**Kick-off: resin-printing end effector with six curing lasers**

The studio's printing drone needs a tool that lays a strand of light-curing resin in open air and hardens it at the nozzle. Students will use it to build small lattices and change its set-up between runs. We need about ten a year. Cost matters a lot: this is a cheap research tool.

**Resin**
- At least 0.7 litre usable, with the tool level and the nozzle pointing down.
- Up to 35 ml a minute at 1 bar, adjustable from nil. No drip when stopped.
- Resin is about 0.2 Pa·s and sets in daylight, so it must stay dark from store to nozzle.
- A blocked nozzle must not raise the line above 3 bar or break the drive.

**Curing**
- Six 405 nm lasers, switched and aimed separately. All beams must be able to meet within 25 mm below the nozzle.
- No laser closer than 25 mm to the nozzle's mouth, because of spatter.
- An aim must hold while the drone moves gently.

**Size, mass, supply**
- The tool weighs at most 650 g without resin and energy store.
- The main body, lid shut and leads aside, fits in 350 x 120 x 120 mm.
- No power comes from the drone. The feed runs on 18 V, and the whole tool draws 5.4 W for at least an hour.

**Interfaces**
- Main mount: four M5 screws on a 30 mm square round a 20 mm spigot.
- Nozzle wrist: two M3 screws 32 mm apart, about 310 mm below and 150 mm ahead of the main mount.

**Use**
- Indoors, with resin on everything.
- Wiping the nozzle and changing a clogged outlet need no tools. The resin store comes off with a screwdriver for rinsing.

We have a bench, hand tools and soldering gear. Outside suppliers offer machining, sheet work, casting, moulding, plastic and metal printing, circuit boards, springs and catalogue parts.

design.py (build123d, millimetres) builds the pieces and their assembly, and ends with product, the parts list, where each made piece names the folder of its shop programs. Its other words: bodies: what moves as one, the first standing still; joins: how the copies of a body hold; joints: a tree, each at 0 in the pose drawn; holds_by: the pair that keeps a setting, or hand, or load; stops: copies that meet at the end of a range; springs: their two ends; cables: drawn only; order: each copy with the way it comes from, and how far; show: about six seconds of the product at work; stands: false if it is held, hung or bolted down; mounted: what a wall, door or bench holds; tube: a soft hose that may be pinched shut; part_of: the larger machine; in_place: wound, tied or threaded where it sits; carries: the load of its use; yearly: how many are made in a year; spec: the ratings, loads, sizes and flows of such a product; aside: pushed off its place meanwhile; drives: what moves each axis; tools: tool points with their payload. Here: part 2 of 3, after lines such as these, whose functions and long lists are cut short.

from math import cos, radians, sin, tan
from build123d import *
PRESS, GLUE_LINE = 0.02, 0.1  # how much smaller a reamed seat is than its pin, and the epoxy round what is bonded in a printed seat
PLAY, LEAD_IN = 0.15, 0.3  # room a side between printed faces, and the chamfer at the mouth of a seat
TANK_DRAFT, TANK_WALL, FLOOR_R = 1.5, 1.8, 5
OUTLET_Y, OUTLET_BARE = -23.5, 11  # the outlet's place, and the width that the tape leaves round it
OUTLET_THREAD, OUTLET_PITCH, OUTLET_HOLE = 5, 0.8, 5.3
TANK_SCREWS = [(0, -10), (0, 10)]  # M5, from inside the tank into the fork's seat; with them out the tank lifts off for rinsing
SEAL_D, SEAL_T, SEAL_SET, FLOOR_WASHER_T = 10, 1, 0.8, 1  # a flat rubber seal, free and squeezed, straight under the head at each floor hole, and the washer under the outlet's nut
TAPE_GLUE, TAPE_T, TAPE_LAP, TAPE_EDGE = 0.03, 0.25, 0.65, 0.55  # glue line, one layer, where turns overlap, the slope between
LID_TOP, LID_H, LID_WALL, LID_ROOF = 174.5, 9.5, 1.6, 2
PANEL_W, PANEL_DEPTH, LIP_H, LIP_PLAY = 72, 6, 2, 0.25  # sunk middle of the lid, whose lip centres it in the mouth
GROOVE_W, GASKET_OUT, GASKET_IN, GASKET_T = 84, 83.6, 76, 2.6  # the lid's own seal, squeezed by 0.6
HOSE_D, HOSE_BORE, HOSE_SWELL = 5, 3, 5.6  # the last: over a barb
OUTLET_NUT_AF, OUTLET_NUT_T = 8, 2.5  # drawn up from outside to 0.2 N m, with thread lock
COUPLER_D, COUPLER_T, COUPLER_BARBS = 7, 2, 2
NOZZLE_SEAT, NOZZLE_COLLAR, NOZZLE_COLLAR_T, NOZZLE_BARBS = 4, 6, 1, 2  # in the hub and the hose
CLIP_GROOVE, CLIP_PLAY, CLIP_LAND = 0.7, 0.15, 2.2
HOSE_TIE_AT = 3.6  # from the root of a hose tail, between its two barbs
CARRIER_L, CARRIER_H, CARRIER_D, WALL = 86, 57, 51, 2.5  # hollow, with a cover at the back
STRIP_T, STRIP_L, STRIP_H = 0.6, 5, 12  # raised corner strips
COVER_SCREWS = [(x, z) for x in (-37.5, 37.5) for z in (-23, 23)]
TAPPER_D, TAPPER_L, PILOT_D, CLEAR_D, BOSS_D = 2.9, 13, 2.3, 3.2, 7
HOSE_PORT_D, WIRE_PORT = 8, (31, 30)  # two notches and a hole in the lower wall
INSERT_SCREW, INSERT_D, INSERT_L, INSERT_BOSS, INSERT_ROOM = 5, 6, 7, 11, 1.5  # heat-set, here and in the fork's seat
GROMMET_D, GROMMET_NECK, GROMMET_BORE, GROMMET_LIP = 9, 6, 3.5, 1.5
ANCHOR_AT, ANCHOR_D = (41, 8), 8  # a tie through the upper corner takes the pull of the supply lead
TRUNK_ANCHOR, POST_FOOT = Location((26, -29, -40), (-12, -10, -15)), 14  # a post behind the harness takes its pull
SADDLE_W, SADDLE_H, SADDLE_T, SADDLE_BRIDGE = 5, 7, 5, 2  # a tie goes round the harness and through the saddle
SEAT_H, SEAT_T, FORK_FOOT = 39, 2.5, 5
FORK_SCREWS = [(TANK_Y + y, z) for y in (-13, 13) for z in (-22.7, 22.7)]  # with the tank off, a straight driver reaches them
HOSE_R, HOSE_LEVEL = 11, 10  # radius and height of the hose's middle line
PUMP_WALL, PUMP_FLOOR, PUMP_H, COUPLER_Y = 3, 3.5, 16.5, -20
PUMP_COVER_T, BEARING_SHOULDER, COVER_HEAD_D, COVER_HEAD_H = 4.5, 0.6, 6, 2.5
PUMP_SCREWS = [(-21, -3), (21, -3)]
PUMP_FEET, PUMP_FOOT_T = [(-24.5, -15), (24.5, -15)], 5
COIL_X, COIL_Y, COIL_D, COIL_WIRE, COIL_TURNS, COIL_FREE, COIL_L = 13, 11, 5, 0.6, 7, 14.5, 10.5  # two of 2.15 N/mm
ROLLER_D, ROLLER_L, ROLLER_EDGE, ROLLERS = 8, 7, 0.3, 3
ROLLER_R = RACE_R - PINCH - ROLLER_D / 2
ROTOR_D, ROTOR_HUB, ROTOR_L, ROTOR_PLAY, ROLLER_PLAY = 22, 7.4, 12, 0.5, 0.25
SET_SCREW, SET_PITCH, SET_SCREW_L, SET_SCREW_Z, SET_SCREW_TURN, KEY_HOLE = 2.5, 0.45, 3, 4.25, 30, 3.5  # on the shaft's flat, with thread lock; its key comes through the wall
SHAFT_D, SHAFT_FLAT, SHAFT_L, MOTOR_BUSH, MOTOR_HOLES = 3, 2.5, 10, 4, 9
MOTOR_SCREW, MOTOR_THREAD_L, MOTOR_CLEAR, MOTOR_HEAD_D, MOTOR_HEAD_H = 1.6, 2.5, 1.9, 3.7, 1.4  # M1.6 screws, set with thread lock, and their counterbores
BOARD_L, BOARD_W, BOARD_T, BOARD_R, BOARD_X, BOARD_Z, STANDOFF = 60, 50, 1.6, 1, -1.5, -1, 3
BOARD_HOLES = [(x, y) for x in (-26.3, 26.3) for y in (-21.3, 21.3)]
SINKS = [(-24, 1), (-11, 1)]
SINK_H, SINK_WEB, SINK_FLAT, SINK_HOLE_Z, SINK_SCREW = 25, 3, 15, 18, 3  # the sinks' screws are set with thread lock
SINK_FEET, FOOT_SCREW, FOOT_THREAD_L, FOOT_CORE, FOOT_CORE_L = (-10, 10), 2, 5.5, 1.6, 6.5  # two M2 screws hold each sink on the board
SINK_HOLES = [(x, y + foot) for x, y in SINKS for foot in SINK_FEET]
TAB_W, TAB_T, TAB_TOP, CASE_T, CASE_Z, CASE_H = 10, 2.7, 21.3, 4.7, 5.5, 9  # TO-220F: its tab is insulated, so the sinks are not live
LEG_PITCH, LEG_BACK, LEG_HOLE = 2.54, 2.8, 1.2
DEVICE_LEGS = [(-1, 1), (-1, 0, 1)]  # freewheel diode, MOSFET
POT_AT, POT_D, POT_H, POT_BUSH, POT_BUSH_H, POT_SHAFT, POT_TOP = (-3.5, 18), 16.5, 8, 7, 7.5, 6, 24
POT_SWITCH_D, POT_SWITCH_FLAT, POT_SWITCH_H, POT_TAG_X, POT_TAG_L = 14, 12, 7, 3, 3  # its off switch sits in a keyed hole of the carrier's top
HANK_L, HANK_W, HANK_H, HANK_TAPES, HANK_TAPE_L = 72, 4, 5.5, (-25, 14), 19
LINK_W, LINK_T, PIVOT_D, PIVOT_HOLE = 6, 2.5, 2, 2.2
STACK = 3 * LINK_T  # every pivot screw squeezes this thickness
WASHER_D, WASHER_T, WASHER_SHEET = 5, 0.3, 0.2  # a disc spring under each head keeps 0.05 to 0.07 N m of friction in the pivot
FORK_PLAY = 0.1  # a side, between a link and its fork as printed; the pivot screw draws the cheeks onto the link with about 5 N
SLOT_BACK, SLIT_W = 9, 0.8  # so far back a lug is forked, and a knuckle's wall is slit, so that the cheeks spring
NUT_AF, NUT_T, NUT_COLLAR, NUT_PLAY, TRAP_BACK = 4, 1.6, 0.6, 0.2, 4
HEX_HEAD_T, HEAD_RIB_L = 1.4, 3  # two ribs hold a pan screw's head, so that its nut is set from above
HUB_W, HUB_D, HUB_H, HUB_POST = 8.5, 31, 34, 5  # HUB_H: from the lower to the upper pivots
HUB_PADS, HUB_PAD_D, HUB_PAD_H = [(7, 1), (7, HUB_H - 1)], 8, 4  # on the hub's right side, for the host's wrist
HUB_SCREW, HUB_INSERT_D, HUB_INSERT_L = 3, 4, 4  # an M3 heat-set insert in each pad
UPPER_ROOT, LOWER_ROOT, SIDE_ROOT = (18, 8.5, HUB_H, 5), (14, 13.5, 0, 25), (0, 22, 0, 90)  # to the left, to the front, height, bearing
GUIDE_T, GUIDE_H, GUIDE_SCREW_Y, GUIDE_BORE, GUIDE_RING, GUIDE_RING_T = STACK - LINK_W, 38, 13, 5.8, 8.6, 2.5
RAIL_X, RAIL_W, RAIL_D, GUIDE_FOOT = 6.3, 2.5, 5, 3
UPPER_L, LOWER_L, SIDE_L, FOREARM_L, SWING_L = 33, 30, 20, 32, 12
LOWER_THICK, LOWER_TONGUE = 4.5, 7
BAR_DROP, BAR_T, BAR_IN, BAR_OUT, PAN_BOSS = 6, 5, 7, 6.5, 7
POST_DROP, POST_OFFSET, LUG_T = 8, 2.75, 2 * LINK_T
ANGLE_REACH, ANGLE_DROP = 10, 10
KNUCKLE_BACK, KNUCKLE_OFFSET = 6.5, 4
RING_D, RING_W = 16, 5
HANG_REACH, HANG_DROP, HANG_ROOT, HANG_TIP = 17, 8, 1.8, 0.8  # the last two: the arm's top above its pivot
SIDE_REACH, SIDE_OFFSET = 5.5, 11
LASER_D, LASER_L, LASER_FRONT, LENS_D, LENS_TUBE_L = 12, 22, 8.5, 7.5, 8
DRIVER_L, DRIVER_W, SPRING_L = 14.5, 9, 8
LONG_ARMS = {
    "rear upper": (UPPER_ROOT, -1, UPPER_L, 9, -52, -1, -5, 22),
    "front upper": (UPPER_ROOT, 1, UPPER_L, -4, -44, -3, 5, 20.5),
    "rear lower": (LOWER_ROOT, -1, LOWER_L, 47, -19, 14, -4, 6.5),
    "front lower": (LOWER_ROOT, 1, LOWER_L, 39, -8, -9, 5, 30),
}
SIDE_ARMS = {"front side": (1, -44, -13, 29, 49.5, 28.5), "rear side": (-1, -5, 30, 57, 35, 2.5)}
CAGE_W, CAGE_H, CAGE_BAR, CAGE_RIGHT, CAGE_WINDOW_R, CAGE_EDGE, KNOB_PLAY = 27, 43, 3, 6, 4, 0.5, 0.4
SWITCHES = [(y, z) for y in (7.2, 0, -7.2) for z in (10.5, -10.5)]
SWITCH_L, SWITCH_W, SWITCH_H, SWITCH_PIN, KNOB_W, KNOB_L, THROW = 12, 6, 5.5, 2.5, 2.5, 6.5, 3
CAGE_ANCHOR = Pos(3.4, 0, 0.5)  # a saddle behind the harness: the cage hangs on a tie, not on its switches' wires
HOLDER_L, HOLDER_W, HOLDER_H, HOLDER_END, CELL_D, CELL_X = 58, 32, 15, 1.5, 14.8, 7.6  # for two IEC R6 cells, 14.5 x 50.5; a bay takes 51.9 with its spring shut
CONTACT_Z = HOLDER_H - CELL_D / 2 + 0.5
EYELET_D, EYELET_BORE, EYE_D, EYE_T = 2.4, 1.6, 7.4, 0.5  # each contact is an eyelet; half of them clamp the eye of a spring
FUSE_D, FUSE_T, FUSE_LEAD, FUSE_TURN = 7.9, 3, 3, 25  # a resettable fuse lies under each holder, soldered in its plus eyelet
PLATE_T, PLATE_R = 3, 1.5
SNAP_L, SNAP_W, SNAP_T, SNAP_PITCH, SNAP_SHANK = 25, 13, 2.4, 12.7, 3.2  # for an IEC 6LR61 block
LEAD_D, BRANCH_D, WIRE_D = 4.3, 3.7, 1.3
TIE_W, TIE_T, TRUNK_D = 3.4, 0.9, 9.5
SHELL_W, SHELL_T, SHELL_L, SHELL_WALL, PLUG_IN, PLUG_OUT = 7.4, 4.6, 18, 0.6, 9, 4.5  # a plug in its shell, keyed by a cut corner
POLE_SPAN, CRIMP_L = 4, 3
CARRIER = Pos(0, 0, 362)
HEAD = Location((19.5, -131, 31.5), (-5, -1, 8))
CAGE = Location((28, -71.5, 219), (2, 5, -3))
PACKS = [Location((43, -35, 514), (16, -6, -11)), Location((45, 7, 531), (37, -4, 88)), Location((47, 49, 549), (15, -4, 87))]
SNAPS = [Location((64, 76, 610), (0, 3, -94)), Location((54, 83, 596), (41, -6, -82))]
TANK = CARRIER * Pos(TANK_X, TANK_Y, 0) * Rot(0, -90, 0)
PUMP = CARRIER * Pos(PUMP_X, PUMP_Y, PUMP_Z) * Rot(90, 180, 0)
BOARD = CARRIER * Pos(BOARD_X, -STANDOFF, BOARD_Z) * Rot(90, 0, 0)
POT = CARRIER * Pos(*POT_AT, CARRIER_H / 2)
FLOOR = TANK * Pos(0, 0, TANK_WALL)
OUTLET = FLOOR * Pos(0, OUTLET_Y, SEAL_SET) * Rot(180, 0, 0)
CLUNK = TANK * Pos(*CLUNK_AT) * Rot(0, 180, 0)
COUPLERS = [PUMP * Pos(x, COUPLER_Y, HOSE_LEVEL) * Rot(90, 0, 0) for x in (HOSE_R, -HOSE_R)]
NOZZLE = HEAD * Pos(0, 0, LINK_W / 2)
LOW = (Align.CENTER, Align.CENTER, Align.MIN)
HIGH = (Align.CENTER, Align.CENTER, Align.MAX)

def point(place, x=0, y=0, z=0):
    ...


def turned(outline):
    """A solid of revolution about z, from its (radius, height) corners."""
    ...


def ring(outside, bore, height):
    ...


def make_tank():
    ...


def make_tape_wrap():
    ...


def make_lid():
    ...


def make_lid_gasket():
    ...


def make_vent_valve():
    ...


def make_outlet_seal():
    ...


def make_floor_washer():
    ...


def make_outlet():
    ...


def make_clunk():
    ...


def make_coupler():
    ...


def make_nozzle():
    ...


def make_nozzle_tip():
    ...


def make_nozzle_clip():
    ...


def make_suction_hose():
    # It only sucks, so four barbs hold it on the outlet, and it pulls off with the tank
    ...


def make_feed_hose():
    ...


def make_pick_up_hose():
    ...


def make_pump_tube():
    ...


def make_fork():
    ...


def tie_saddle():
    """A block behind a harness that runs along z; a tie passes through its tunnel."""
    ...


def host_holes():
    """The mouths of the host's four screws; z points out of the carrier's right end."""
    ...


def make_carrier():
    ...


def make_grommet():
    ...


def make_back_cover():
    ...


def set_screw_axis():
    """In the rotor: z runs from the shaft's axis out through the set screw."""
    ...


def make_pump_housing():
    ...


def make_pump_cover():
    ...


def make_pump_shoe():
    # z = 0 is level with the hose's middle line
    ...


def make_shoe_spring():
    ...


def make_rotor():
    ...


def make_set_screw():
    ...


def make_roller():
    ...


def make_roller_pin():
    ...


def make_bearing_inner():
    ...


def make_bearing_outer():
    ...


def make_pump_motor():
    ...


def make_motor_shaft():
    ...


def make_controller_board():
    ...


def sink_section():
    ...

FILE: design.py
def make_heat_sink():
    with BuildPart() as sink:
        with BuildSketch():
            Polygon(*sink_section(), align=None)
        extrude(amount=SINK_H)
        with Locations(Pos(0, 0, SINK_HOLE_Z) * Rot(0, 90, 0)):
            Hole(SINK_SCREW / 2)
        with Locations(*[(0, y) for y in SINK_FEET]):
            Cylinder(FOOT_SCREW / 2, FOOT_THREAD_L, align=LOW, mode=Mode.SUBTRACT)
            Cylinder(FOOT_CORE / 2, FOOT_CORE_L, align=LOW, mode=Mode.SUBTRACT)
    return sink.part


def power_device(legs):
    """A TO-220F standing on the board; x = 0 is the back of its tab."""
    back = (Align.MAX, Align.CENTER, Align.MIN)
    with BuildPart() as device:
        with Locations((0, 0, CASE_Z)):
            Box(TAB_T, TAB_W, TAB_TOP - CASE_Z, align=back)
            Box(CASE_T, TAB_W, CASE_H, align=back)
        with Locations(*[(-LEG_BACK, k * LEG_PITCH, CASE_Z) for k in legs]):
            Box(0.5, 0.8, CASE_Z + BOARD_T + 1, align=HIGH)
        with Locations(Pos(0, 0, SINK_HOLE_Z) * Rot(0, 90, 0)):
            Hole(CLEAR_D / 2)
    return device.part


def make_freewheel_diode():
    return power_device(DEVICE_LEGS[0])


def make_mosfet():
    return power_device(DEVICE_LEGS[1])


def pot_switch_section(play):
    with BuildSketch() as section:
        Circle(POT_SWITCH_D / 2 + play)
        Rectangle(2 * POT_SWITCH_D, POT_SWITCH_FLAT + 2 * play, mode=Mode.INTERSECT)
    return section.sketch


def make_potentiometer():
    with BuildPart() as pot:
        Cylinder(POT_D / 2, POT_H - 1.5, align=LOW)
        fillet(pot.edges().group_by(Axis.Z)[0], 0.4)
        extrude(pot_switch_section(0), POT_SWITCH_H, dir=(0, 0, -1))
        with Locations(*[(x, 0, -POT_SWITCH_H) for x in (-POT_TAG_X, POT_TAG_X)]):
            Box(0.5, 2, POT_TAG_L, align=HIGH)
        with BuildSketch(Plane.XY.offset(POT_H - 1.5)):
            Circle(POT_D / 2 + 0.2)
            Rectangle(10.5, 14, align=(Align.MIN, Align.CENTER))
        extrude(amount=1.5)
        with Locations(*[(12, y, POT_H - 0.7) for y in (-5, 0, 5)]):
            Box(5, 1.6, 0.5)
        with Locations((0, 0, POT_H)):
            Cylinder(5.8, 1.5, align=LOW)
            Cylinder(POT_BUSH / 2, POT_BUSH_H, align=LOW)
        with BuildSketch(Plane.XY.offset(POT_H + POT_BUSH_H - 3)):
            RegularPolygon(5.2, 6)
        extrude(amount=2)
        with Locations((0, 0, POT_H)):
            Cylinder(POT_SHAFT / 2 - 0.45, POT_BUSH_H, align=LOW, mode=Mode.SUBTRACT)
    return pot.part


def make_potentiometer_shaft():
    knurl = POT_H + POT_BUSH_H + 0.6
    with BuildPart() as shaft:
        with Locations((0, 0, POT_H + 0.05)):
            Cylinder(POT_SHAFT / 2 - 0.5, POT_BUSH_H + 1, align=LOW)
        with BuildSketch(Plane.XY.offset(knurl)):
            Circle(POT_SHAFT / 2)
            with PolarLocations(POT_SHAFT / 2, 18):
                Rectangle(0.45, 0.45, rotation=45, mode=Mode.SUBTRACT)
        extrude(amount=POT_TOP - knurl)
        with Locations((0, 0, POT_TOP)):
            Box(0.9, POT_SHAFT, 6.5, align=HIGH, mode=Mode.SUBTRACT)
    return shaft.part


def make_ribbon_hank():
    """The spare length of the potentiometer's three-core ribbon, folded on itself."""
    with BuildPart() as hank:
        with BuildSketch(Plane.YZ):
            with GridLocations(HANK_W / 3, HANK_H / 4, 3, 4):
                Circle(HANK_W / 6)
            Rectangle(HANK_W * 0.75, HANK_H * 0.8)
        extrude(amount=HANK_L / 2, both=True)
    return hank.part


def make_hank_tape():
    with BuildPart() as tape:
        with BuildSketch(Plane.YZ):
            RectangleRounded(HANK_W + 4 * TAPE_T, HANK_H + 4 * TAPE_T, HANK_W / 6 + 2 * TAPE_T)
            RectangleRounded(HANK_W, HANK_H, HANK_W / 6 - 0.1, mode=Mode.SUBTRACT)
        extrude(amount=HANK_TAPE_L / 2, both=True)
    return tape.part


# ================================================================ head
def root(sizes, side):
    """A shoulder in the hub: x points along the arm, y is the pivot's axis."""
    left, front, height, bearing = sizes
    return Pos(-left, -side * front, height) * Rot(0, 0, 180 + side * bearing)


def strap(length, thickness):
    """A round-ended bar from the origin along x, with a pivot hole along y at each end."""
    with BuildPart() as bar:
        with BuildSketch(Plane.XZ):
            with Locations((length / 2, 0)):
                SlotCenterToCenter(length, LINK_W)
            with Locations((0, 0), (length, 0)):
                Circle(PIVOT_HOLE / 2, mode=Mode.SUBTRACT)
        extrude(amount=thickness / 2, both=True)
        chamfer([edge for face in bar.faces().filter_by(Plane.XZ) for edge in face.outer_wire().edges()], LEAD_IN)
    return bar.part


def clevis(length):
    """A lug that reaches back from its pivot to the hub, before it is forked."""
    with BuildPart() as lug:
        with BuildSketch(Plane.XZ):
            Circle(LINK_W / 2)
            Rectangle(length, LINK_W, align=(Align.MAX, Align.CENTER))
            Circle(PIVOT_HOLE / 2, mode=Mode.SUBTRACT)
        extrude(amount=STACK / 2, both=True)
    return lug.part


def nut_trap():
    """Two ribs along the flats of a nut whose axis is y, on a common root."""
    with BuildPart() as trap:
        with BuildSketch(Plane.XZ):
            Circle(LINK_W / 2)
            Rectangle(TRAP_BACK, LINK_W, align=(Align.MAX, Align.CENTER))
            RegularPolygon((NUT_AF + NUT_PLAY) / 2, 6, major_radius=False, mode=Mode.SUBTRACT)
            with Locations((NUT_AF / 4, 0)):
                Rectangle(LINK_W, LINK_W, align=(Align.MIN, Align.CENTER), mode=Mode.SUBTRACT)
        extrude(amount=NUT_T / 2, both=True)
    return trap.part


def hub_pads():
    """The faces that the host's wrist is screwed to; z points out of them."""
    return [Pos(HUB_W / 2 + HUB_PAD_H, y, z) * Rot(0, 90, 0) for y, z in HUB_PADS]


def make_hub():
    with BuildPart() as hub:
        with Locations((0, 0, HUB_H / 2)):
            Box(HUB_W, HUB_D, HUB_H + LINK_W)
            Box(HUB_W, HUB_D - 2 * HUB_POST, HUB_H - LINK_W, mode=Mode.SUBTRACT)
            Box(NUT_AF + NUT_PLAY, HUB_D, HUB_H - LINK_W, mode=Mode.SUBTRACT)
        for sizes, length in ((UPPER_ROOT, UPPER_ROOT[0] - 1), (LOWER_ROOT, LOWER_ROOT[0]), (SIDE_ROOT, SIDE_ROOT[1] - HUB_D / 2 + 1)):
            with Locations(root(sizes, 1), root(sizes, -1)):
                add(clevis(length))
        with Locations(*[root(sizes, side) for sizes in (UPPER_ROOT, LOWER_ROOT, SIDE_ROOT) for side in (1, -1)]):
            Box(2 * SLOT_BACK, LINK_T + 2 * FORK_PLAY, LINK_W, mode=Mode.SUBTRACT)
        with Locations(*hub_pads()):
            Cylinder(HUB_PAD_D / 2, HUB_PAD_H + (HUB_W - NUT_AF - NUT_PLAY) / 2, align=HIGH)
            Hole(HUB_INSERT_D / 2, HUB_INSERT_L + 1)
        # Between the two upper lugs and between the posts no spanner has room: a pair of ribs traps each nut
        with Locations(*[root(UPPER_ROOT, side) * Pos(0, -side * (STACK + NUT_T) / 2, 0) for side in (1, -1)]):
            add(nut_trap())
        with Locations(*[Rot(0, 0, turn) * Pos(GUIDE_SCREW_Y, 0, HUB_H - (LINK_W + NUT_T) / 2) * Rot(90, 0, 0) for turn in (90, -90)]):
            add(nut_trap())
        with Locations(Pos(0, 0, -LINK_W / 2) * Rot(180, 0, 0)):
            CounterSinkHole(NOZZLE_SEAT / 2 + GLUE_LINE, NOZZLE_SEAT / 2 + GLUE_LINE + LEAD_IN, LINK_W, 90)
        with Locations((0, 0, HUB_H)):
            Hole(GUIDE_BORE / 2, LINK_W)
            with GridLocations(0, 2 * GUIDE_SCREW_Y, 1, 2):
                Hole(PIVOT_HOLE / 2, LINK_W)
    return hub.part


def make_hose_guide():
    rail, tab = RAIL_X + RAIL_W / 2, GUIDE_SCREW_Y - LINK_W / 2
    with BuildPart() as guide:
        with BuildSketch():
            quarter = [(rail, RAIL_D / 2), (HUB_W / 2, HUB_D / 2)]
            half = quarter + [(-x, y) for x, y in reversed(quarter)]
            Polygon(*half, *[(-x, -y) for x, y in half], align=None)
            with PolarLocations(0, 2):
                Polygon((rail - RAIL_W, RAIL_D / 2), (HUB_W / 2 - 1, tab), (1 - HUB_W / 2, tab), (RAIL_W - rail, RAIL_D / 2), align=None, mode=Mode.SUBTRACT)
            with GridLocations(0, 2 * GUIDE_SCREW_Y, 1, 2):
                Circle(PIVOT_HOLE / 2, mode=Mode.SUBTRACT)
        extrude(amount=GUIDE_FOOT)
        with Locations((0, 0, GUIDE_FOOT)):
            with GridLocations(0, 2 * GUIDE_SCREW_Y, 1, 2):
                Box(2 * rail, LINK_W, GUIDE_FOOT - GUIDE_T, align=HIGH, mode=Mode.SUBTRACT)
        with GridLocations(2 * RAIL_X, 0, 2, 1):
            Box(RAIL_W, RAIL_D, GUIDE_H, align=LOW)
        with Locations(*[(0, 0, k * (GUIDE_H - GUIDE_RING_T) / 2) for k in range(3)]):
            Cylinder(GUIDE_RING / 2, GUIDE_RING_T, align=LOW)
            Box(2 * RAIL_X, RAIL_W, GUIDE_RING_T, align=LOW)
        Hole(GUIDE_BORE / 2)
    return guide.part


def make_upper_link():
    return strap(UPPER_L, LINK_T)


def make_lower_link():
    with BuildPart() as link:
        add(strap(LOWER_L, LINK_T))
        with Locations((LOWER_L / 2, 0, 0)):
            Box(LOWER_L - 2 * LOWER_TONGUE, LOWER_THICK, LINK_W)
    return link.part


def make_side_link():
    return strap(SIDE_L, LINK_T)


def make_forearm_plate():
    return strap(FOREARM_L, LINK_T)


def make_swing_link():
    return strap(SWING_L, LINK_T)


def make_wrist_bar():
    top = BAR_T / 2 - BAR_DROP
    with BuildPart() as bar:
        with BuildSketch(Plane.XY.offset(top)):
            with Locations((BAR_OUT, 0)):
                Circle(PAN_BOSS / 2)
                Rectangle(BAR_IN + BAR_OUT, LINK_W, align=(Align.MAX, Align.CENTER))
                Circle(PIVOT_HOLE / 2, mode=Mode.SUBTRACT)
        extrude(amount=-BAR_T)
        with BuildSketch(Plane.XZ):
            Circle(LINK_W / 2)
            Rectangle(LINK_W, -top, align=(Align.CENTER, Align.MAX))
            Circle(PIVOT_HOLE / 2, mode=Mode.SUBTRACT)
        extrude(amount=LINK_T / 2, both=True)
    return bar.part


def make_pan_post():
    with BuildPart() as post:
        with BuildSketch():
            Circle(LINK_W / 2)
            Rectangle(LINK_W, POST_OFFSET + LINK_T, align=(Align.CENTER, Align.MIN))
            Circle(PIVOT_HOLE / 2, mode=Mode.SUBTRACT)
        extrude(amount=-LINK_T)
        with BuildSketch(Plane.XZ.offset(-POST_OFFSET)):
            Rectangle(LINK_W, POST_DROP, align=(Align.CENTER, Align.MAX))
            with Locations((0, -POST_DROP)):
                Circle(LINK_W / 2)
                Circle(PIVOT_HOLE / 2, mode=Mode.SUBTRACT)
        extrude(amount=-LINK_T)
        with BuildSketch(Plane.XY.offset(-LINK_T)):
            Circle(LINK_W / 2)
            Rectangle(LINK_W, POST_OFFSET, align=(Align.CENTER, Align.MIN))
            Rectangle(HEAD_RIB_L, LINK_W, mode=Mode.INTERSECT)
            Rectangle(LINK_W, NUT_AF + NUT_PLAY, mode=Mode.SUBTRACT)
        extrude(amount=-HEX_HEAD_T)
    return post.part


def laser_collar():
    """The ring that a laser's barrel is bonded in, along x; the two are changed as one, by the tilt screw and the laser's two solder joints."""
    with BuildPart() as collar:
        Cylinder(RING_D / 2, RING_W, rotation=(0, 90, 0))
        chamfer(collar.edges().filter_by(GeomType.CIRCLE), LEAD_IN)
    return collar.part


def laser_seat():
    """The collar's bore, with a lead-in at each end."""
    r, half = LASER_D / 2 + GLUE_LINE, RING_W / 2
    return turned([(0, -half), (r + LEAD_IN, -half), (r, LEAD_IN - half), (r, half - LEAD_IN), (r + LEAD_IN, half), (0, half)]).rotate(Axis.Y, 90)


def make_hanging_ring():
    under = LASER_D / 2 + GLUE_LINE + LEAD_IN + PLAY - HANG_DROP
    with BuildPart() as holder:
        with BuildSketch(Plane.XZ):
            Circle(LINK_W / 2)
            Polygon((0, under), (0, HANG_ROOT), (-HANG_REACH - RING_W / 2, HANG_TIP), (-HANG_REACH - RING_W / 2, under), align=None)
            Circle(PIVOT_HOLE / 2, mode=Mode.SUBTRACT)
        extrude(amount=LUG_T / 2, both=True)
        with Locations((-HANG_REACH, 0, -HANG_DROP)):
            add(laser_collar())
            add(laser_seat(), mode=Mode.SUBTRACT)
    return holder.part


def angle_plate(layer):
    """One of the two nested angles of a side wrist: layer -1 is the inner, 1 the outer."""
    y, z = layer * LINK_T, -ANGLE_DROP - layer * LINK_T
    with BuildPart() as angle:
        with BuildSketch(Plane.XZ.offset(-y)):
            Circle(LINK_W / 2)
            Rectangle(LINK_W, LINK_T / 2 - z, align=(Align.CENTER, Align.MAX))
            Circle(PIVOT_HOLE / 2, mode=Mode.SUBTRACT)
        extrude(amount=LINK_T / 2, both=True)
        with BuildSketch(Plane.XY.offset(z)):
            with Locations((0, -ANGLE_REACH)):
                Circle(LINK_W / 2)
                Rectangle(LINK_W, ANGLE_REACH + y, align=(Align.CENTER, Align.MIN))
                Circle(PIVOT_HOLE / 2, mode=Mode.SUBTRACT)
        extrude(amount=LINK_T / 2, both=True)
    return angle.part


def make_inner_angle():
    return angle_plate(-1)


def make_outer_angle():
    return angle_plate(1)


def make_pan_knuckle():
    with BuildPart() as knuckle:
        with BuildSketch():
            Circle(PAN_BOSS / 2)
            Rectangle(PAN_BOSS, KNUCKLE_OFFSET + LINK_T, align=(Align.CENTER, Align.MAX))
            Circle(PIVOT_HOLE / 2, mode=Mode.SUBTRACT)
        extrude(amount=STACK / 2, both=True)
        Box(2 * PAN_BOSS, 2 * PAN_BOSS, LINK_T + 2 * FORK_PLAY, mode=Mode.SUBTRACT)
        with BuildSketch(Plane.XZ.offset(KNUCKLE_OFFSET)):
            with Locations((KNUCKLE_BACK, 0)):
                Circle(STACK / 2)
                Rectangle(KNUCKLE_BACK, STACK, align=(Align.MAX, Align.CENTER))
                Circle(PIVOT_HOLE / 2, mode=Mode.SUBTRACT)
        extrude(amount=LINK_T)
        Box(PAN_BOSS, 2 * PAN_BOSS, SLIT_W, mode=Mode.SUBTRACT)
    return knuckle.part


def make_side_ring():
    with BuildPart() as holder:
        with BuildSketch(Plane.XZ):
            Circle(STACK / 2)
            Rectangle(SIDE_REACH + RING_W / 2, STACK, align=(Align.MAX, Align.CENTER))
            Circle(PIVOT_HOLE / 2, mode=Mode.SUBTRACT)
        extrude(amount=LUG_T / 2, both=True)
        with Locations((-SIDE_REACH, 0, 0)):
            Box(RING_W, SIDE_OFFSET, STACK, align=(Align.CENTER, Align.MAX, Align.CENTER))
        with Locations((-SIDE_REACH, -SIDE_OFFSET, 0)):
            add(laser_collar())
            add(laser_seat(), mode=Mode.SUBTRACT)
    return holder.part


# A laser module lies along z: its beam leaves toward -z, and z = 0 is its front face
def make_laser_barrel():
    r = LASER_D / 2
    return turned([(0, 2.5), (LENS_D / 2, 2.5), (r - 1, 0), (r - 0.4, 0), (r, 0.4), (r, LASER_L - 4), (r - 0.5, LASER_L - 4), (r - 0.5, LASER_L - 3), (r - 0.1, LASER_L - 3), (r - 0.1, LASER_L - 0.4), (r - 0.5, LASER_L), (0, LASER_L)])


def make_lens_tube():
    return turned([(0, 2.5), (LENS_D / 2, 2.5), (LENS_D / 2, -LENS_TUBE_L), (2, -LENS_TUBE_L), (2, 2 - LENS_TUBE_L), (0, 2 - LENS_TUBE_L)])


def make_laser_driver():
    with BuildPart() as driver:
        with Locations((0, 0, LASER_L)):
            Box(DRIVER_W, 1, DRIVER_L, align=LOW)
            for x, z, w, t, h in ((0, 1.5, 4, 4.6, 4), (-2.4, 7, 1.6, 3, 3), (1.6, 6.8, 3, 3.4, 3), (-2, 11.3, 3, 2.4, 1.4), (2.4, 11, 1.6, 2.6, 2.4)):
                with Locations((x, 0, z)):
                    Box(w, t, h, align=LOW)
    return driver.part


def coil(radius, length, turns, cone):
    """A conical contact spring that rises along z."""
    wire = 0.35
    helix = Edge.make_helix((length - 2 * wire) / turns, length - 2 * wire, radius, center=(0, 0, wire), angle=-cone)
    path = Wire([helix.trim(k / turns, (k + 1) / turns) for k in range(turns)])
    with BuildPart() as spring:
        with BuildSketch(Plane(path @ 0, z_dir=path % 0)):
            Circle(wire)
        sweep(path=path, is_frenet=True)
    return spring.part


def make_laser_spring():
    return coil(2.5, SPRING_L, 5, 4)


# ================================================================ switch cage and cell packs
def make_switch_cage():
    inner_w, inner_h = CAGE_W - 2 * CAGE_BAR, CAGE_H - 2 * CAGE_BAR
    with BuildPart() as cage:
        Box(CAGE_W, CAGE_W, CAGE_H)
        chamfer(cage.edges(), CAGE_EDGE)
        Box(inner_w, CAGE_W, inner_h, mode=Mode.SUBTRACT)
        with Locations(((CAGE_BAR - CAGE_RIGHT) / 2, 0, 0)):
            Box(CAGE_W - CAGE_BAR - CAGE_RIGHT, inner_w, CAGE_H, mode=Mode.SUBTRACT)
        with BuildSketch(Plane.YZ):
            RectangleRounded(CAGE_W - 2 * CAGE_RIGHT, CAGE_H - 2 * CAGE_RIGHT, CAGE_WINDOW_R)
        extrude(amount=CAGE_W, mode=Mode.SUBTRACT)
        with BuildSketch(Plane.YZ):
            with Locations(*SWITCHES):
                Rectangle(KNOB_W + 2 * KNOB_PLAY, KNOB_W + THROW + 2 * KNOB_PLAY)
        extrude(amount=-CAGE_W, mode=Mode.SUBTRACT)
        with Locations(CAGE_ANCHOR):
            add(tie_saddle())
            with Locations((-SADDLE_W / 2, TRUNK_D / 2 + SADDLE_T - 1, 0)):
                Box(CAGE_W / 2 - 1 - CAGE_ANCHOR.position.X + SADDLE_W / 2, CAGE_BAR, SADDLE_H, align=(Align.MIN, Align.MIN, Align.CENTER))
    return cage.part


# A slide switch: z = 0 is its face, the knob stands out toward +z and slides along x
def make_switch_body():
    with BuildPart() as body:
        Box(SWITCH_L, SWITCH_W, SWITCH_H, align=HIGH)
        Box(KNOB_W + THROW, KNOB_W + 0.1, 2, align=HIGH, mode=Mode.SUBTRACT)
        with Locations(*[(x, 0, -SWITCH_H) for x in (-4, 0, 4)]):
            Box(0.5, 1.6, SWITCH_PIN, align=HIGH)
    return body.part


def make_switch_knob():
    with BuildPart() as knob:
        with Locations((0, 0, KNOB_L)):
            Box(KNOB_W, KNOB_W, KNOB_L + 1.95, align=HIGH)
        chamfer(knob.edges().group_by(Axis.Z)[-1], 0.3)
    return knob.part


# A cell holder: z = 0 is its back, the cells lie along y
def make_cell_holder():
    room = HOLDER_L - 2 * HOLDER_END
    with BuildPart() as holder:
        with BuildSketch(Plane.XZ):
            with Locations((0, HOLDER_H / 2)):
                RectangleRounded(HOLDER_W, HOLDER_H, 2)
        extrude(amount=HOLDER_L / 2, both=True)
        with BuildSketch(Plane.XZ):
            with Locations((-CELL_X, CONTACT_Z), (CELL_X, CONTACT_Z)):
                Circle(CELL_D / 2)
            with Locations((0, CONTACT_Z - 2)):
                Rectangle(2 * CELL_X + CELL_D - 4, HOLDER_H, align=(Align.CENTER, Align.MIN))
        extrude(amount=room / 2, both=True, mode=Mode.SUBTRACT)
        with BuildSketch(Plane.YZ):
            with Locations((0, HOLDER_H)):
                RectangleRounded(18, 19, 3)
        extrude(amount=HOLDER_W, both=True, mode=Mode.SUBTRACT)
        with GridLocations(2 * CELL_X, 0, 2, 1):
            Hole(1.3)
        with BuildSketch(Plane.XZ):
            with Locations((-CELL_X, CONTACT_Z), (CELL_X, CONTACT_Z)):
                Circle(EYELET_D / 2)
            with Locations((0, CONTACT_Z + 1)):
                SlotOverall(6, 1, rotation=90)
        extrude(amount=HOLDER_L, both=True, mode=Mode.SUBTRACT)
        with Locations(*[(-end * CELL_X, end * room / 2, CONTACT_Z) for end in (1, -1)]):
            Cylinder(EYE_D / 2, 2 * EYE_T, rotation=(90, 0, 0), mode=Mode.SUBTRACT)
    return holder.part


def make_holder_rivet():
    """A contact eyelet through an end wall, whose outer face is z = 0."""
    head = [(EYELET_D / 2, 0), (2.4, 0), (2.4, 0.3), (1.6, 0.7), (EYELET_BORE / 2, 0.4)]
    return turned(head + [(r, -HOLDER_END - z) for r, z in reversed(head)])


def make_holder_spring():
    with BuildPart() as spring:
        add(ring(EYE_D, EYELET_D, EYE_T))
        with Locations((0, 0, EYE_T / 3)):
            add(coil(3.2, 11.5, 4, 10))
    return spring.part


def make_cell_fuse():
    """A disc that lies on the holder's wall, z = 0; one lead is bent down into the eyelet."""
    with BuildPart() as fuse:
        with Locations((FUSE_LEAD + FUSE_D / 2, 0, 0)):
            Cylinder(FUSE_D / 2, FUSE_T, align=LOW)
        fillet(fuse.edges().filter_by(GeomType.CIRCLE), FUSE_T / 3)
        with Locations((FUSE_LEAD, 0, FUSE_T / 2)):
            Cylinder(0.3, 2 * FUSE_LEAD, rotation=(0, 90, 0))
        Cylinder(EYELET_BORE / 2 - 0.05, FUSE_T + 1)
    return fuse.part


def make_pack_plate():
    with BuildPart() as plate:
        with BuildSketch():
            RectangleRounded(HOLDER_W, HOLDER_L, PLATE_R)
        extrude(amount=PLATE_T)
    return plate.part


def make_battery_snap():
    with BuildPart() as snap:
        with BuildSketch(Plane.XZ):
            SlotOverall(SNAP_L, SNAP_W, rotation=90)
        extrude(amount=SNAP_T / 2, both=True)
        fillet(snap.edges().filter_by(Plane.XZ), 0.8)
        with BuildSketch(Plane.XZ):
            with GridLocations(0, SNAP_PITCH, 1, 2):
                Circle(SNAP_SHANK / 2)
        extrude(amount=SNAP_T / 2, mode=Mode.SUBTRACT)
    return snap.part

def make_snap_stud():
    return turned([(0, -SNAP_T / 2), (SNAP_SHANK / 2, -SNAP_T / 2), (SNAP_SHANK / 2, 0), (3.6, 0), (3.6, 0.5), (2.6, 0.6), (2.9, 2.4), (2.4, 3), (1.8, 3), (1.8, 0.6), (0, 0.6)])


def make_snap_socket():
    return turned([(0, -SNAP_T / 2), (SNAP_SHANK / 2, -SNAP_T / 2), (SNAP_SHANK / 2, 0), (3.6, 0), (4.2, 1.5), (3.9, 3), (2.9, 3), (2.9, 0.6), (0, 0.6)])


def cable_tie(bundle):
    """A trimmed tie round a bundle along z, its head toward +x."""
    with BuildPart() as tie:
        Cylinder(bundle / 2 + TIE_T, TIE_W)
        with Locations((bundle / 2 + 2.2, 0, 0)):
            Box(4, 5.5, TIE_W + 2)
            Box(5, 1.4, TIE_W - 0.4, mode=Mode.SUBTRACT)
        Cylinder(bundle / 2 + TIE_T, TIE_W)
        Hole(bundle / 2)
    return tie.part


def make_trunk_tie():
    return cable_tie(TRUNK_D)


def make_anchor_tie():
    return cable_tie(TRUNK_D + SADDLE_BRIDGE)


def make_branch_tie():
    return cable_tie(2 * BRANCH_D)


def make_lead_tie():
    return cable_tie(LEAD_D)


def make_supply_tie():
    return cable_tie(ANCHOR_D)


def make_stop_tie():
    return cable_tie(GROMMET_BORE)


def make_hose_tie():
    with BuildPart() as tie:
        Cylinder(HOSE_D / 2 + TIE_T, 2.5)
        with Locations((HOSE_D / 2 + 1.6, 0, 0)):
            Box(3, 4, 4)
        Hole(HOSE_D / 2)
    return tie.part


# A pair of plugs lies along z: the plug's wires leave at z = 0, the shell's at the far end. Their contacts are inside
def plug_section(inset):
    with BuildSketch() as section:
        Rectangle(SHELL_W - 2 * inset, SHELL_T - 2 * inset)
        chamfer(section.vertices().group_by(Axis.X)[0].sort_by(Axis.Y)[0], 1)
    return section.sketch


def pole_places(poles):
    return [POLE_SPAN * (k / (poles - 1) - 0.5) for k in range(poles)]


def plug(poles):
    with BuildPart() as body:
        extrude(plug_section(SHELL_WALL), PLUG_OUT + PLUG_IN, dir=(0, 0, 1))
        with Locations(*[(x, 0) for x in pole_places(poles)]):
            Cylinder(WIRE_D / 2, CRIMP_L, align=LOW, mode=Mode.SUBTRACT)
    return body.part


def plug_shell(poles):
    with BuildPart() as shell:
        with Locations((0, 0, PLUG_OUT)):
            Box(SHELL_W, SHELL_T, SHELL_L, align=LOW)
        chamfer(shell.edges().filter_by(Axis.Z), LEAD_IN)
        extrude(plug_section(SHELL_WALL), PLUG_OUT + PLUG_IN, dir=(0, 0, 1), mode=Mode.SUBTRACT)
        with Locations(*[(x, 0, PLUG_OUT + SHELL_L) for x in pole_places(poles)]):
            Hole(WIRE_D / 2, CRIMP_L)
    return shell.part


def make_laser_plug():
    return plug(3)


def make_laser_socket():
    return plug_shell(3)


def make_supply_plug():
    return plug(2)


def make_supply_socket():
    return plug_shell(2)


# ================================================================ screws, nuts and washers
def pan_screw(d, length, head_d, head_h, tip=0):
    with BuildPart() as screw:
        Cylinder(head_d / 2, head_h, align=LOW)
        fillet(screw.edges().group_by(Axis.Z)[-1], head_h * 0.55)
        with Locations((0, 0, head_h)):
            for turn in (0, 90):
                Box(head_d * 0.5, d * 0.25, head_h * 0.6, rotation=(0, 0, turn), align=HIGH, mode=Mode.SUBTRACT)
        lead = tip or d * 0.12
        add(turned([(0, 0), (d / 2, 0), (d / 2, lead - length), (d * (0.1 if tip else 0.38), -length), (0, -length)]))
    return screw.part


def make_pivot_screw():
    return pan_screw(PIVOT_D, 12, 4, 1.6)


def make_pan_screw():
    r, length = PIVOT_D / 2, 14
    with BuildPart() as screw:
        with BuildSketch():
            RegularPolygon(NUT_AF / 2, 6, major_radius=False)
        extrude(amount=HEX_HEAD_T)
        add(turned([(0, 0), (r, 0), (r, 0.24 - length), (r - 0.24, -length), (0, -length)]))
    return screw.part


def make_tank_screw():
    return pan_screw(INSERT_SCREW, 10, 9.5, 3.7)


def heat_set_insert(screw, outside, length):
    return turned([(screw / 2, 0), (outside / 2, 0), (outside / 2, -length), (screw / 2, -length)])


def make_insert():
    return heat_set_insert(INSERT_SCREW, INSERT_D, INSERT_L)


def make_hub_insert():
    return heat_set_insert(HUB_SCREW, HUB_INSERT_D, HUB_INSERT_L)


def make_motor_screw():
    return pan_screw(MOTOR_SCREW, 4, 3.2, 1.3)


def make_sink_screw():
    return pan_screw(SINK_SCREW, 6, 5.6, 2.4)


def make_foot_screw():
    return pan_screw(FOOT_SCREW, 6, 4, 1.6)


def make_tapping_screw():
    return pan_screw(TAPPER_D, TAPPER_L, 5.5, 2.4, tip=2.3)


def make_disc_spring():
    inner, outer, land, t = PIVOT_HOLE / 2, WASHER_D / 2, 0.4, WASHER_SHEET
    return turned([(inner, WASHER_T), (inner + land, WASHER_T), (outer, t), (outer, 0), (outer - land, 0), (inner, t)])


def lock_nut(d, flats, height, collar):
    """A nut with a nylon insert."""
    with BuildPart() as nut:
        with BuildSketch():
            RegularPolygon(flats / 2, 6, major_radius=False)
            Circle(d / 2, mode=Mode.SUBTRACT)
        extrude(amount=height)
        add(turned([(d / 2, height), (0.47 * flats, height), (0.4 * flats, height + collar), (d / 2, height + collar)]))
    return nut.part


def make_pivot_nut():
    return lock_nut(PIVOT_D, NUT_AF, NUT_T, NUT_COLLAR)


def make_outlet_nut():
    with BuildPart() as nut:
        with BuildSketch():
            RegularPolygon(OUTLET_NUT_AF / 2, 6, major_radius=False)
            Circle(OUTLET_THREAD / 2, mode=Mode.SUBTRACT)
        extrude(amount=OUTLET_NUT_T)
    return nut.part


# ================================================================ the six arms, link by link
def pitch(degrees):
    return Rot(0, -degrees, 0)


def long_arm(sizes, side, length, link, forearm, bar, pan, tilt):
    """Each link's place; the links' origins lie on their own pivots."""
    at = {"side": side, "shoulder": HEAD * root(sizes, side) * pitch(link)}
    at["elbow"] = at["shoulder"] * Pos(length, 0, 0) * pitch(forearm - link)
    at["wrist"] = at["elbow"] * Pos(FOREARM_L, 0, 0) * pitch(bar - forearm)
    at["pan"] = at["wrist"] * Pos(BAR_OUT, 0, -BAR_DROP - BAR_T / 2) * Rot(0, 0, pan)
    at["tilt"] = at["pan"] * Pos(0, side * (POST_OFFSET - LUG_T / 2), -POST_DROP) * pitch(tilt)
    at["laser"] = at["tilt"] * Pos(-HANG_REACH - LASER_FRONT, 0, -HANG_DROP) * Rot(0, 90, 0)
    across = Rot(-90 * side, 0, 0)
    at["bolts"] = {"shoulder": HEAD * root(sizes, side) * across, "elbow": at["elbow"] * across, "wrist": at["wrist"] * across}
    at["bolts"]["pan"] = at["pan"] * Pos(0, 0, STACK / 2 - LINK_T) * Rot(180, 0, 0)
    at["bolts"]["tilt"] = at["tilt"] * Pos(0, side * LINK_T / 2, 0) * across
    return at


def side_arm(side, link, angle, swing, pan, tilt):
    at = {"side": side, "shoulder": HEAD * root(SIDE_ROOT, side) * pitch(link)}
    at["wrist"] = at["shoulder"] * Pos(SIDE_L, 0, 0) * pitch(angle - link)
    at["swing"] = at["wrist"] * Pos(0, -side * ANGLE_REACH, -ANGLE_DROP) * Rot(0, 0, -side * swing)
    at["pan"] = at["swing"] * Pos(SWING_L, 0, 0) * Rot(0, 0, side * (swing - pan))
    at["tilt"] = at["pan"] * Pos(KNUCKLE_BACK, -side * (KNUCKLE_OFFSET + LINK_T + LUG_T / 2), 0) * pitch(tilt)
    at["laser"] = at["tilt"] * Pos(-SIDE_REACH - LASER_FRONT, -side * SIDE_OFFSET, 0) * Rot(0, 90, 0)
    across = Rot(90 * side, 0, 0)
    at["bolts"] = {"shoulder": at["shoulder"] * across, "wrist": at["wrist"] * across, "swing": at["swing"], "pan": at["pan"]}
    at["bolts"]["tilt"] = at["tilt"] * Pos(0, side * LINK_T / 2, 0) * across
    return at


LONG = [long_arm(*sizes) for sizes in LONG_ARMS.values()]
SIDE = [side_arm(*sizes) for sizes in SIDE_ARMS.values()]
ARMS = dict(zip([*LONG_ARMS, *SIDE_ARMS], LONG + SIDE))
GUIDE = HEAD * Pos(0, 0, HUB_H + LINK_W / 2)

# Every M2 screw set, its z toward the screw's head; the four long pan screws come last, and have their spring under the nut
BOLTS = {f"guide {k}": GUIDE * Pos(0, y, GUIDE_T - STACK / 2) * Rot(0, 0, 90) for k, y in enumerate((-GUIDE_SCREW_Y, GUIDE_SCREW_Y), 1)}
BOLTS |= {f"{name} {joint}": place for name, arm in ARMS.items() for joint, place in arm["bolts"].items() if joint != "pan" or name in SIDE_ARMS}
SHORT_BOLTS = len(BOLTS)
BOLTS |= {f"{name} pan": ARMS[name]["bolts"]["pan"] for name in LONG_ARMS}

ROTOR = PUMP * Pos(0, 0, PUMP_FLOOR + ROTOR_PLAY)
ROLLER_AXES = [ROTOR * Rot(0, 0, 90 + k * 360 / ROLLERS) * Pos(ROLLER_R, 0, 0) for k in range(ROLLERS)]
PUMP_COVER = PUMP * Pos(0, 0, PUMP_H)
SHOE = PUMP * Pos(0, 0, HOSE_LEVEL)
SHOE_SPRINGS = [SHOE * Pos(x, COIL_Y, 0) * Rot(-90, 0, 0) for x in (-COIL_X, COIL_X)]
SET_SCREW_TOP = ROTOR * set_screw_axis() * Pos(0, 0, SHAFT_FLAT - SHAFT_D / 2 + SET_SCREW_L)
BACK_COVER = CARRIER * Pos(0, CARRIER_D + WALL, 0) * Rot(90, 0, 0)
SINK_PLACES = [BOARD * Pos(x, y, BOARD_T) for x, y in SINKS]
DEVICES = [place * Pos(-SINK_WEB / 2, 0, 0) for place in SINK_PLACES]
HANK = CARRIER * Pos(-4, -HANK_W / 2 - STRIP_T, CARRIER_H / 2 - 0.8)
SWITCH_PLACES = [CAGE * Pos(CAGE_BAR - CAGE_W / 2, y, z) * Rot(0, -90, 0) for y, z in SWITCHES]
HOLDERS = [pack * Rot(0, 0, turn) * Rot(90, 0, 0) * Pos(0, 0, PLATE_T / 2) for pack in PACKS for turn in (0, 180)]
RIVETS = [holder * Rot(0, 0, turn) * Pos(x, HOLDER_L / 2, CONTACT_Z) * Rot(-90, 0, 0) for holder in HOLDERS for turn in (0, 180) for x in (-CELL_X, CELL_X)]
HOLDER_SPRINGS = [rivet * Pos(0, 0, EYE_T - HOLDER_END) * Rot(180, 0, 0) for rivet in RIVETS[::2]]
FUSES = [rivet * Rot(0, 0, 180 - FUSE_TURN) for rivet in RIVETS[3::4]]
NOZZLE_CLIP = NOZZLE * Pos(0, 0, CLIP_PLAY)
SEALS = [FLOOR * Pos(x, y, (SEAL_SET - SEAL_T) / 2) for x, y in ((0, OUTLET_Y), *TANK_SCREWS)]
OUTLET_WASHER = OUTLET * Pos(0, 0, SEAL_SET + TANK_WALL)
TANK_SCREW_HEADS = [FLOOR * Pos(x, y, SEAL_SET) for x, y in TANK_SCREWS]
INSERTS = [CARRIER * place for place in host_holes()] + [TANK * Pos(x, y, 0) for x, y in TANK_SCREWS]
HOSE_TIES = [place * Pos(0, 0, side * (COUPLER_T / 2 + HOSE_TIE_AT)) * Rot(0, 0, turn) for place, turn in zip(COUPLERS, (180, 0)) for side in (1, -1)]
HOSE_TIES += [NOZZLE * Pos(0, 0, CLIP_LAND + HOSE_TIE_AT) * Rot(0, 0, 90)]
WIRE_HOLE = CARRIER * Pos(*WIRE_PORT, (WALL - CARRIER_H) / 2)
ANCHOR = CARRIER * Pos(*ANCHOR_AT, (CARRIER_H + LEAD_D) / 2)
TAPPERS = {
    "pump cover": [PUMP_COVER * Pos(x, y, PUMP_COVER_T - COVER_HEAD_H) for x, y in PUMP_SCREWS],
    "pump": [PUMP * Pos(x, y, PUMP_FOOT_T) for x, y in PUMP_FEET],
    "back cover": [BACK_COVER * Pos(x, y, 0) * Rot(180, 0, 0) for x, y in COVER_SCREWS],
    "fork": [CARRIER * Pos(-CARRIER_L / 2 - FORK_FOOT, y, z) * Rot(0, -90, 0) for y, z in FORK_SCREWS],
    "board": [BOARD * Pos(x, y, BOARD_T) for x, y in BOARD_HOLES],
}

# ================================================================ harness
def along(path, k, turn=0):
    """A place on a path: z follows the path, and x faces the front until it is turned."""
    ahead = Vector(path[min(k + 1, len(path) - 1)]) - Vector(path[max(k - 1, 0)])
    return Plane(path[k], x_dir=ahead.cross(Vector(1, 0, 0) if abs(ahead.Z) > abs(ahead.X) else Vector(0, 0, -1)), z_dir=ahead).location * Rot(0, 0, turn)


def strand(path, turn, radius):
    """One lead of a bundle that follows a path."""
    return [point(along(path, k, turn), radius) for k in range(len(path))]


def mated(start, toward, turn):
    """The place of a pair of plugs, from where its lead comes in."""
    return along([start, toward], 0, turn)


def plug_end(place):
    return point(place, z=PLUG_OUT + SHELL_L)


def plug_wires(place, poles):
    """The wires from the wrapped lead on either side to the contacts that they are crimped in."""
    ends = ((0, 1), (PLUG_OUT + SHELL_L, -1))
    return [[point(place, x / 3, 0, z - 3 * inward), point(place, x, 0, z), point(place, x, 0, z + (CRIMP_L + 1) * inward)] for z, inward in ends for x in pole_places(poles)]


UPPER_TRUNK = [(18, -25, 373), (19, -25, 364), (20, -25, 350), point(CARRIER * TRUNK_ANCHOR), (28, -35, 304), (32, -41, 290), (37, -47, 280), (39, -54, 265), (36, -63, 250), point(CAGE, 2.5, 1, 21), point(CAGE, 3, 0, 10), point(CAGE, 3.5, 0, -2)]
LOWER_TRUNK = [point(CAGE, 1, 0, -18.5), point(CAGE, 0, -1, -25), (18, -81, 183), (13, -95, 166), (10, -105, 155), (7, -115, 145), (6, -120, 137)]
UPPER_LEADS = [strand(UPPER_TRUNK, turn, 0.58 * LEAD_D) for turn in (-60, 60, 142)]
LOWER_LEADS = [strand(LOWER_TRUNK, turn, 0.58 * LEAD_D) for turn in (60, 180, -60)]
PACK_LEADS = [
    [(48, -35, 476), (48, -35, 471), (47, -35, 462), (44, -33, 445), (39, -30, 423), (33, -27, 403), (27, -26, 388)],
    [(45, 19, 490), (44, 16, 481), (37, 8, 466), (27, -4, 447), (20, -15, 431), (17, -25, 403), (17, -27, 386)],
    [(42, 52, 510), (39, 47, 502), (30, 36, 487), (22, 24, 473), (20, 10, 458), (18, -6, 440), (15, -18, 422), (13, -22, 398), (15, -22, 383)],
]
SUPPLY_PLUG = mated((46, 58, 487), (41, 50, 465), 75)
SNAP_LEAD = [(61, 80, 576), (60, 80, 556), (56, 78, 525), (50, 65, 500), SUPPLY_PLUG.position]
SUPPLY_LEAD = [plug_end(SUPPLY_PLUG), (39, 43, 452), (40, 33, 436), (43, 29, 416), (43, 22, 399), point(ANCHOR, y=3), point(ANCHOR), point(ANCHOR, y=-4)]
# Each pair of plugs serves one pack's two lasers: two switched wires and their common return
LASER_PLUGS = [mated((-7, -124, 108), (-22, -126, 91), 40), mated((-5, -133, 104), (-20, -137, 88), 50), mated((3, -141, 131), (-5, -146, 111), 90)]
HEAD_LEADS = [[*lead, bend, place.position] for lead, bend, place in zip(LOWER_LEADS, ((-1, -123, 119), (2, -129, 116), (6, -132, 138)), LASER_PLUGS)]
UPPER_PAIR = [plug_end(LASER_PLUGS[0]), (-27, -128, 88), (-38, -136, 88), (-54, -151, 92), (-60, -156, 93)]
LOWER_PAIR = [plug_end(LASER_PLUGS[1]), (-27, -141, 85), (-44, -152, 84), (-57, -162, 85), (-62, -165, 84)]
BRANCHES = {
    "rear upper": [LOWER_PAIR[0], *strand(LOWER_PAIR, 150, BRANCH_D / 2)[1:], (-72, -163, 77), (-81, -149, 60)],
    "front upper": [LOWER_PAIR[0], *strand(LOWER_PAIR, -30, BRANCH_D / 2)[1:], (-72, -177, 79), (-81, -182, 64)],
    "rear lower": [UPPER_PAIR[0], *strand(UPPER_PAIR, 150, BRANCH_D / 2)[1:], (-73, -155, 90), (-82, -139, 77), (-85, -113, 54)],
    "front lower": [UPPER_PAIR[0], *strand(UPPER_PAIR, -30, BRANCH_D / 2)[1:], (-66, -173, 93), (-70, -193, 88), (-68, -203, 72)],
    "front side": [plug_end(LASER_PLUGS[2]), (-14, -158, 109), (-28, -180, 109), (-37, -202, 97), (-41, -212, 80), (-37, -209, 59)],
    "rear side": [plug_end(LASER_PLUGS[2]), (-4, -136, 99), (-2, -118, 85), (-7, -98, 68), (-18, -79, 52), (-29, -63, 39), (-42, -61, 35)],
}
LEAD_END = LASER_L + DRIVER_L + SPRING_L + 4  # behind the laser's front face
TRUNK_TIES = [along(UPPER_TRUNK, k, turn) for k, turn in ((1, -10), (6, 25), (8, 20))] + [along(LOWER_TRUNK, k, turn) for k, turn in ((2, -20), (5, 30))]
ANCHOR_TIES = [place * Pos(0, SADDLE_BRIDGE / 2, 0) * Rot(0, 0, turn) for place, turn in ((CARRIER * TRUNK_ANCHOR, -70), (CAGE * CAGE_ANCHOR, -80))]
BRANCH_TIES = [along(UPPER_PAIR, 1, 80), along(UPPER_PAIR, 3, 90), along(LOWER_PAIR, 1, -40), along(LOWER_PAIR, 3, 30)]
LEAD_TIES = [arm["laser"] * Pos(-3, 0, LEAD_END) * Rot(0, -90, 50) for arm in ARMS.values()] + [along(PACK_LEADS[0], 0, 0)]

if __name__ == "__main__":
    pivot_screw, pan_screw_, washer, nut, tapper = make_pivot_screw(), make_pan_screw(), make_disc_spring(), make_pivot_nut(), make_tapping_screw()
    coupler, roller, roller_pin, motor_screw = make_coupler(), make_roller(), make_roller_pin(), make_motor_screw()
    heat_sink, sink_screw, foot_screw, hank_tape = make_heat_sink(), make_sink_screw(), make_foot_screw(), make_hank_tape()
    upper_link, lower_link, side_link, forearm_plate, swing_link = make_upper_link(), make_lower_link(), make_side_link(), make_forearm_plate(), make_swing_link()
    wrist_bar, pan_post, hanging_ring = make_wrist_bar(), make_pan_post(), make_hanging_ring()
    inner_angle, outer_angle, pan_knuckle, side_ring = make_inner_angle(), make_outer_angle(), make_pan_knuckle(), make_side_ring()
    barrel, driver, laser_spring = make_laser_barrel(), make_laser_driver(), make_laser_spring()
    switch_body, switch_knob = make_switch_body(), make_switch_knob()
    holder, rivet, holder_spring, fuse, pack_plate = make_cell_holder(), make_holder_rivet(), make_holder_spring(), make_cell_fuse(), make_pack_plate()
    snap, snap_stud, snap_socket = make_battery_snap(), make_snap_stud(), make_snap_socket()
    trunk_tie, anchor_tie, branch_tie, lead_tie, hose_tie = make_trunk_tie(), make_anchor_tie(), make_branch_tie(), make_lead_tie(), make_hose_tie()
    seal, tank_screw, insert, hub_insert = make_outlet_seal(), make_tank_screw(), make_insert(), make_hub_insert()
    shoe_spring, laser_plug, laser_socket = make_shoe_spring(), make_laser_plug(), make_laser_socket()
    bolts = list(BOLTS.values())
    nut_sides = [place * Rot(180, 0, 0) for place in bolts]
    assembly = Compound(children=[
        CARRIER * make_carrier(),  # Carrier-1
        BACK_COVER * make_back_cover(),  # Back cover-1
        WIRE_HOLE * make_grommet(),  # Grommet-1
        CARRIER * make_fork(),  # Fork-1
        *[place * insert for place in INSERTS],  # Insert
        TANK * make_tank(),  # Tank-1
        TANK * make_tape_wrap(),  # Tape wrap-1
        TANK * make_lid(),  # Lid-1
        TANK * Pos(0, 0, LID_TOP - LID_ROOF - GASKET_T) * make_lid_gasket(),  # Lid gasket-1
        TANK * Pos(0, 0, LID_TOP - PANEL_DEPTH) * make_vent_valve(),  # Vent valve-1
        OUTLET * make_outlet(),  # Outlet-1
        *[place * seal for place in SEALS],  # Outlet seal
        OUTLET_WASHER * make_floor_washer(),  # Floor washer-1
        OUTLET_WASHER * Pos(0, 0, FLOOR_WASHER_T) * make_outlet_nut(),  # Outlet nut-1
        *[place * tank_screw for place in TANK_SCREW_HEADS],  # Tank screw
        Location() * make_pick_up_hose(),  # Pick-up hose-1
        CLUNK * make_clunk(),  # Clunk-1
        Location() * make_suction_hose(),  # Suction hose-1
        Location() * make_feed_hose(),  # Feed hose-1
        *[place * hose_tie for place in HOSE_TIES],  # Hose tie
        PUMP * make_pump_housing(),  # Pump housing-1
        PUMP_COVER * make_pump_cover(),  # Pump cover-1
        SHOE * make_pump_shoe(),  # Pump shoe-1
        *[place * shoe_spring for place in SHOE_SPRINGS],  # Shoe spring
        SHOE * make_pump_tube(),  # Pump tube-1
        *[place * coupler for place in COUPLERS],  # Coupler
        PUMP * make_pump_motor(),  # Pump motor-1
        PUMP * Rot(0, 0, SET_SCREW_TURN - 90) * make_motor_shaft(),  # Motor shaft-1
        *[PUMP * Pos(x * MOTOR_HOLES / 2, 0, PUMP_FLOOR - MOTOR_HEAD_H) * motor_screw for x in (-1, 1)],  # Motor screw
        ROTOR * make_rotor(),  # Rotor-1
        *[place * Pos(0, 0, (ROTOR_L - ROLLER_L) / 2) * roller for place in ROLLER_AXES],  # Roller
        *[place * roller_pin for place in ROLLER_AXES],  # Roller pin
        SET_SCREW_TOP * make_set_screw(),  # Set screw-1
        PUMP_COVER * make_bearing_inner(),  # Bearing inner ring-1
        PUMP_COVER * make_bearing_outer(),  # Bearing outer ring-1
        BOARD * make_controller_board(),  # Controller board-1
        *[place * heat_sink for place in SINK_PLACES],  # Heat sink
        DEVICES[0] * make_freewheel_diode(),  # Freewheel diode-1
        DEVICES[1] * make_mosfet(),  # MOSFET-1
        *[place * Pos(-TAB_T, 0, SINK_HOLE_Z) * Rot(0, -90, 0) * sink_screw for place in DEVICES],  # Sink screw
        *[BOARD * Pos(x, y, 0) * Rot(180, 0, 0) * foot_screw for x, y in SINK_HOLES],  # Foot screw
        POT * make_potentiometer(),  # Potentiometer-1
        POT * make_potentiometer_shaft(),  # Potentiometer shaft-1
        HANK * make_ribbon_hank(),  # Ribbon hank-1
        *[HANK * Pos(x + 4, 0, 0) * hank_tape for x in HANK_TAPES],  # Hank tape
        *[place * tapper for places in TAPPERS.values() for place in places],  # Tapping screw
        HEAD * make_hub(),  # Hub-1
        *[HEAD * place * hub_insert for place in hub_pads()],  # Hub insert
        GUIDE * make_hose_guide(),  # Hose guide-1
        NOZZLE * make_nozzle(),  # Nozzle-1
        NOZZLE * make_nozzle_tip(),  # Nozzle tip-1
        NOZZLE_CLIP * make_nozzle_clip(),  # Nozzle clip-1
        *[arm["shoulder"] * upper_link for arm in LONG[:2]],  # Upper link
        *[arm["shoulder"] * lower_link for arm in LONG[2:]],  # Lower link
        *[arm["elbow"] * Pos(0, y, 0) * forearm_plate for arm in LONG for y in (-LINK_T, LINK_T)],  # Forearm plate
        *[arm["wrist"] * wrist_bar for arm in LONG],  # Wrist bar
        *[arm["pan"] * Rot(0, 0, 90 - 90 * arm["side"]) * pan_post for arm in LONG],  # Pan post
        *[arm["tilt"] * hanging_ring for arm in LONG],  # Hanging ring
        *[arm["shoulder"] * side_link for arm in SIDE],  # Side link
        *[arm["wrist"] * Rot(0, 0, 90 - 90 * arm["side"]) * inner_angle for arm in SIDE],  # Inner angle
        *[arm["wrist"] * Rot(0, 0, 90 - 90 * arm["side"]) * outer_angle for arm in SIDE],  # Outer angle
        *[arm["swing"] * Rot(90, 0, 0) * swing_link for arm in SIDE],  # Swing link
        *[arm["pan"] * Rot(90 - 90 * arm["side"], 0, 0) * pan_knuckle for arm in SIDE],  # Pan knuckle
        *[arm["tilt"] * Rot(90 - 90 * arm["side"], 0, 0) * side_ring for arm in SIDE],  # Side ring
        *[arm["laser"] * barrel for arm in ARMS.values()],  # Laser barrel
        *[arm["laser"] * driver for arm in ARMS.values()],  # Laser driver
        *[arm["laser"] * Pos(0, 0, LASER_L + DRIVER_L) * laser_spring for arm in ARMS.values()],  # Laser spring
        ARMS["rear lower"]["laser"] * make_lens_tube(),  # Lens tube-1
        *[place * Pos(0, 0, STACK / 2 + WASHER_T) * pivot_screw for place in bolts[:SHORT_BOLTS]],  # Pivot screw
        *[place * Pos(0, 0, STACK / 2) * pan_screw_ for place in bolts[SHORT_BOLTS:]],  # Pan screw
        *[place * Pos(0, 0, STACK / 2) * washer for place in bolts[:SHORT_BOLTS] + nut_sides[SHORT_BOLTS:]],  # Disc spring
        *[place * Pos(0, 0, STACK / 2 + WASHER_T * (k >= SHORT_BOLTS)) * nut for k, place in enumerate(nut_sides)],  # Pivot nut
        CAGE * make_switch_cage(),  # Switch cage-1
        *[place * switch_body for place in SWITCH_PLACES],  # Switch body
        *[place * Pos(THROW / 2, 0, 0) * switch_knob for place in SWITCH_PLACES],  # Switch knob
        *[pack * Rot(90, 0, 0) * Pos(0, 0, -PLATE_T / 2) * pack_plate for pack in PACKS],  # Pack plate
        *[place * holder for place in HOLDERS],  # Cell holder
        *[place * rivet for place in RIVETS],  # Holder rivet
        *[place * holder_spring for place in HOLDER_SPRINGS],  # Holder spring
        *[place * fuse for place in FUSES],  # Cell fuse
        *[place * snap for place in SNAPS],  # Battery snap
        *[place * Pos(0, -SNAP_T / 2, SNAP_PITCH / 2) * Rot(90, 0, 0) * snap_stud for place in SNAPS],  # Snap stud
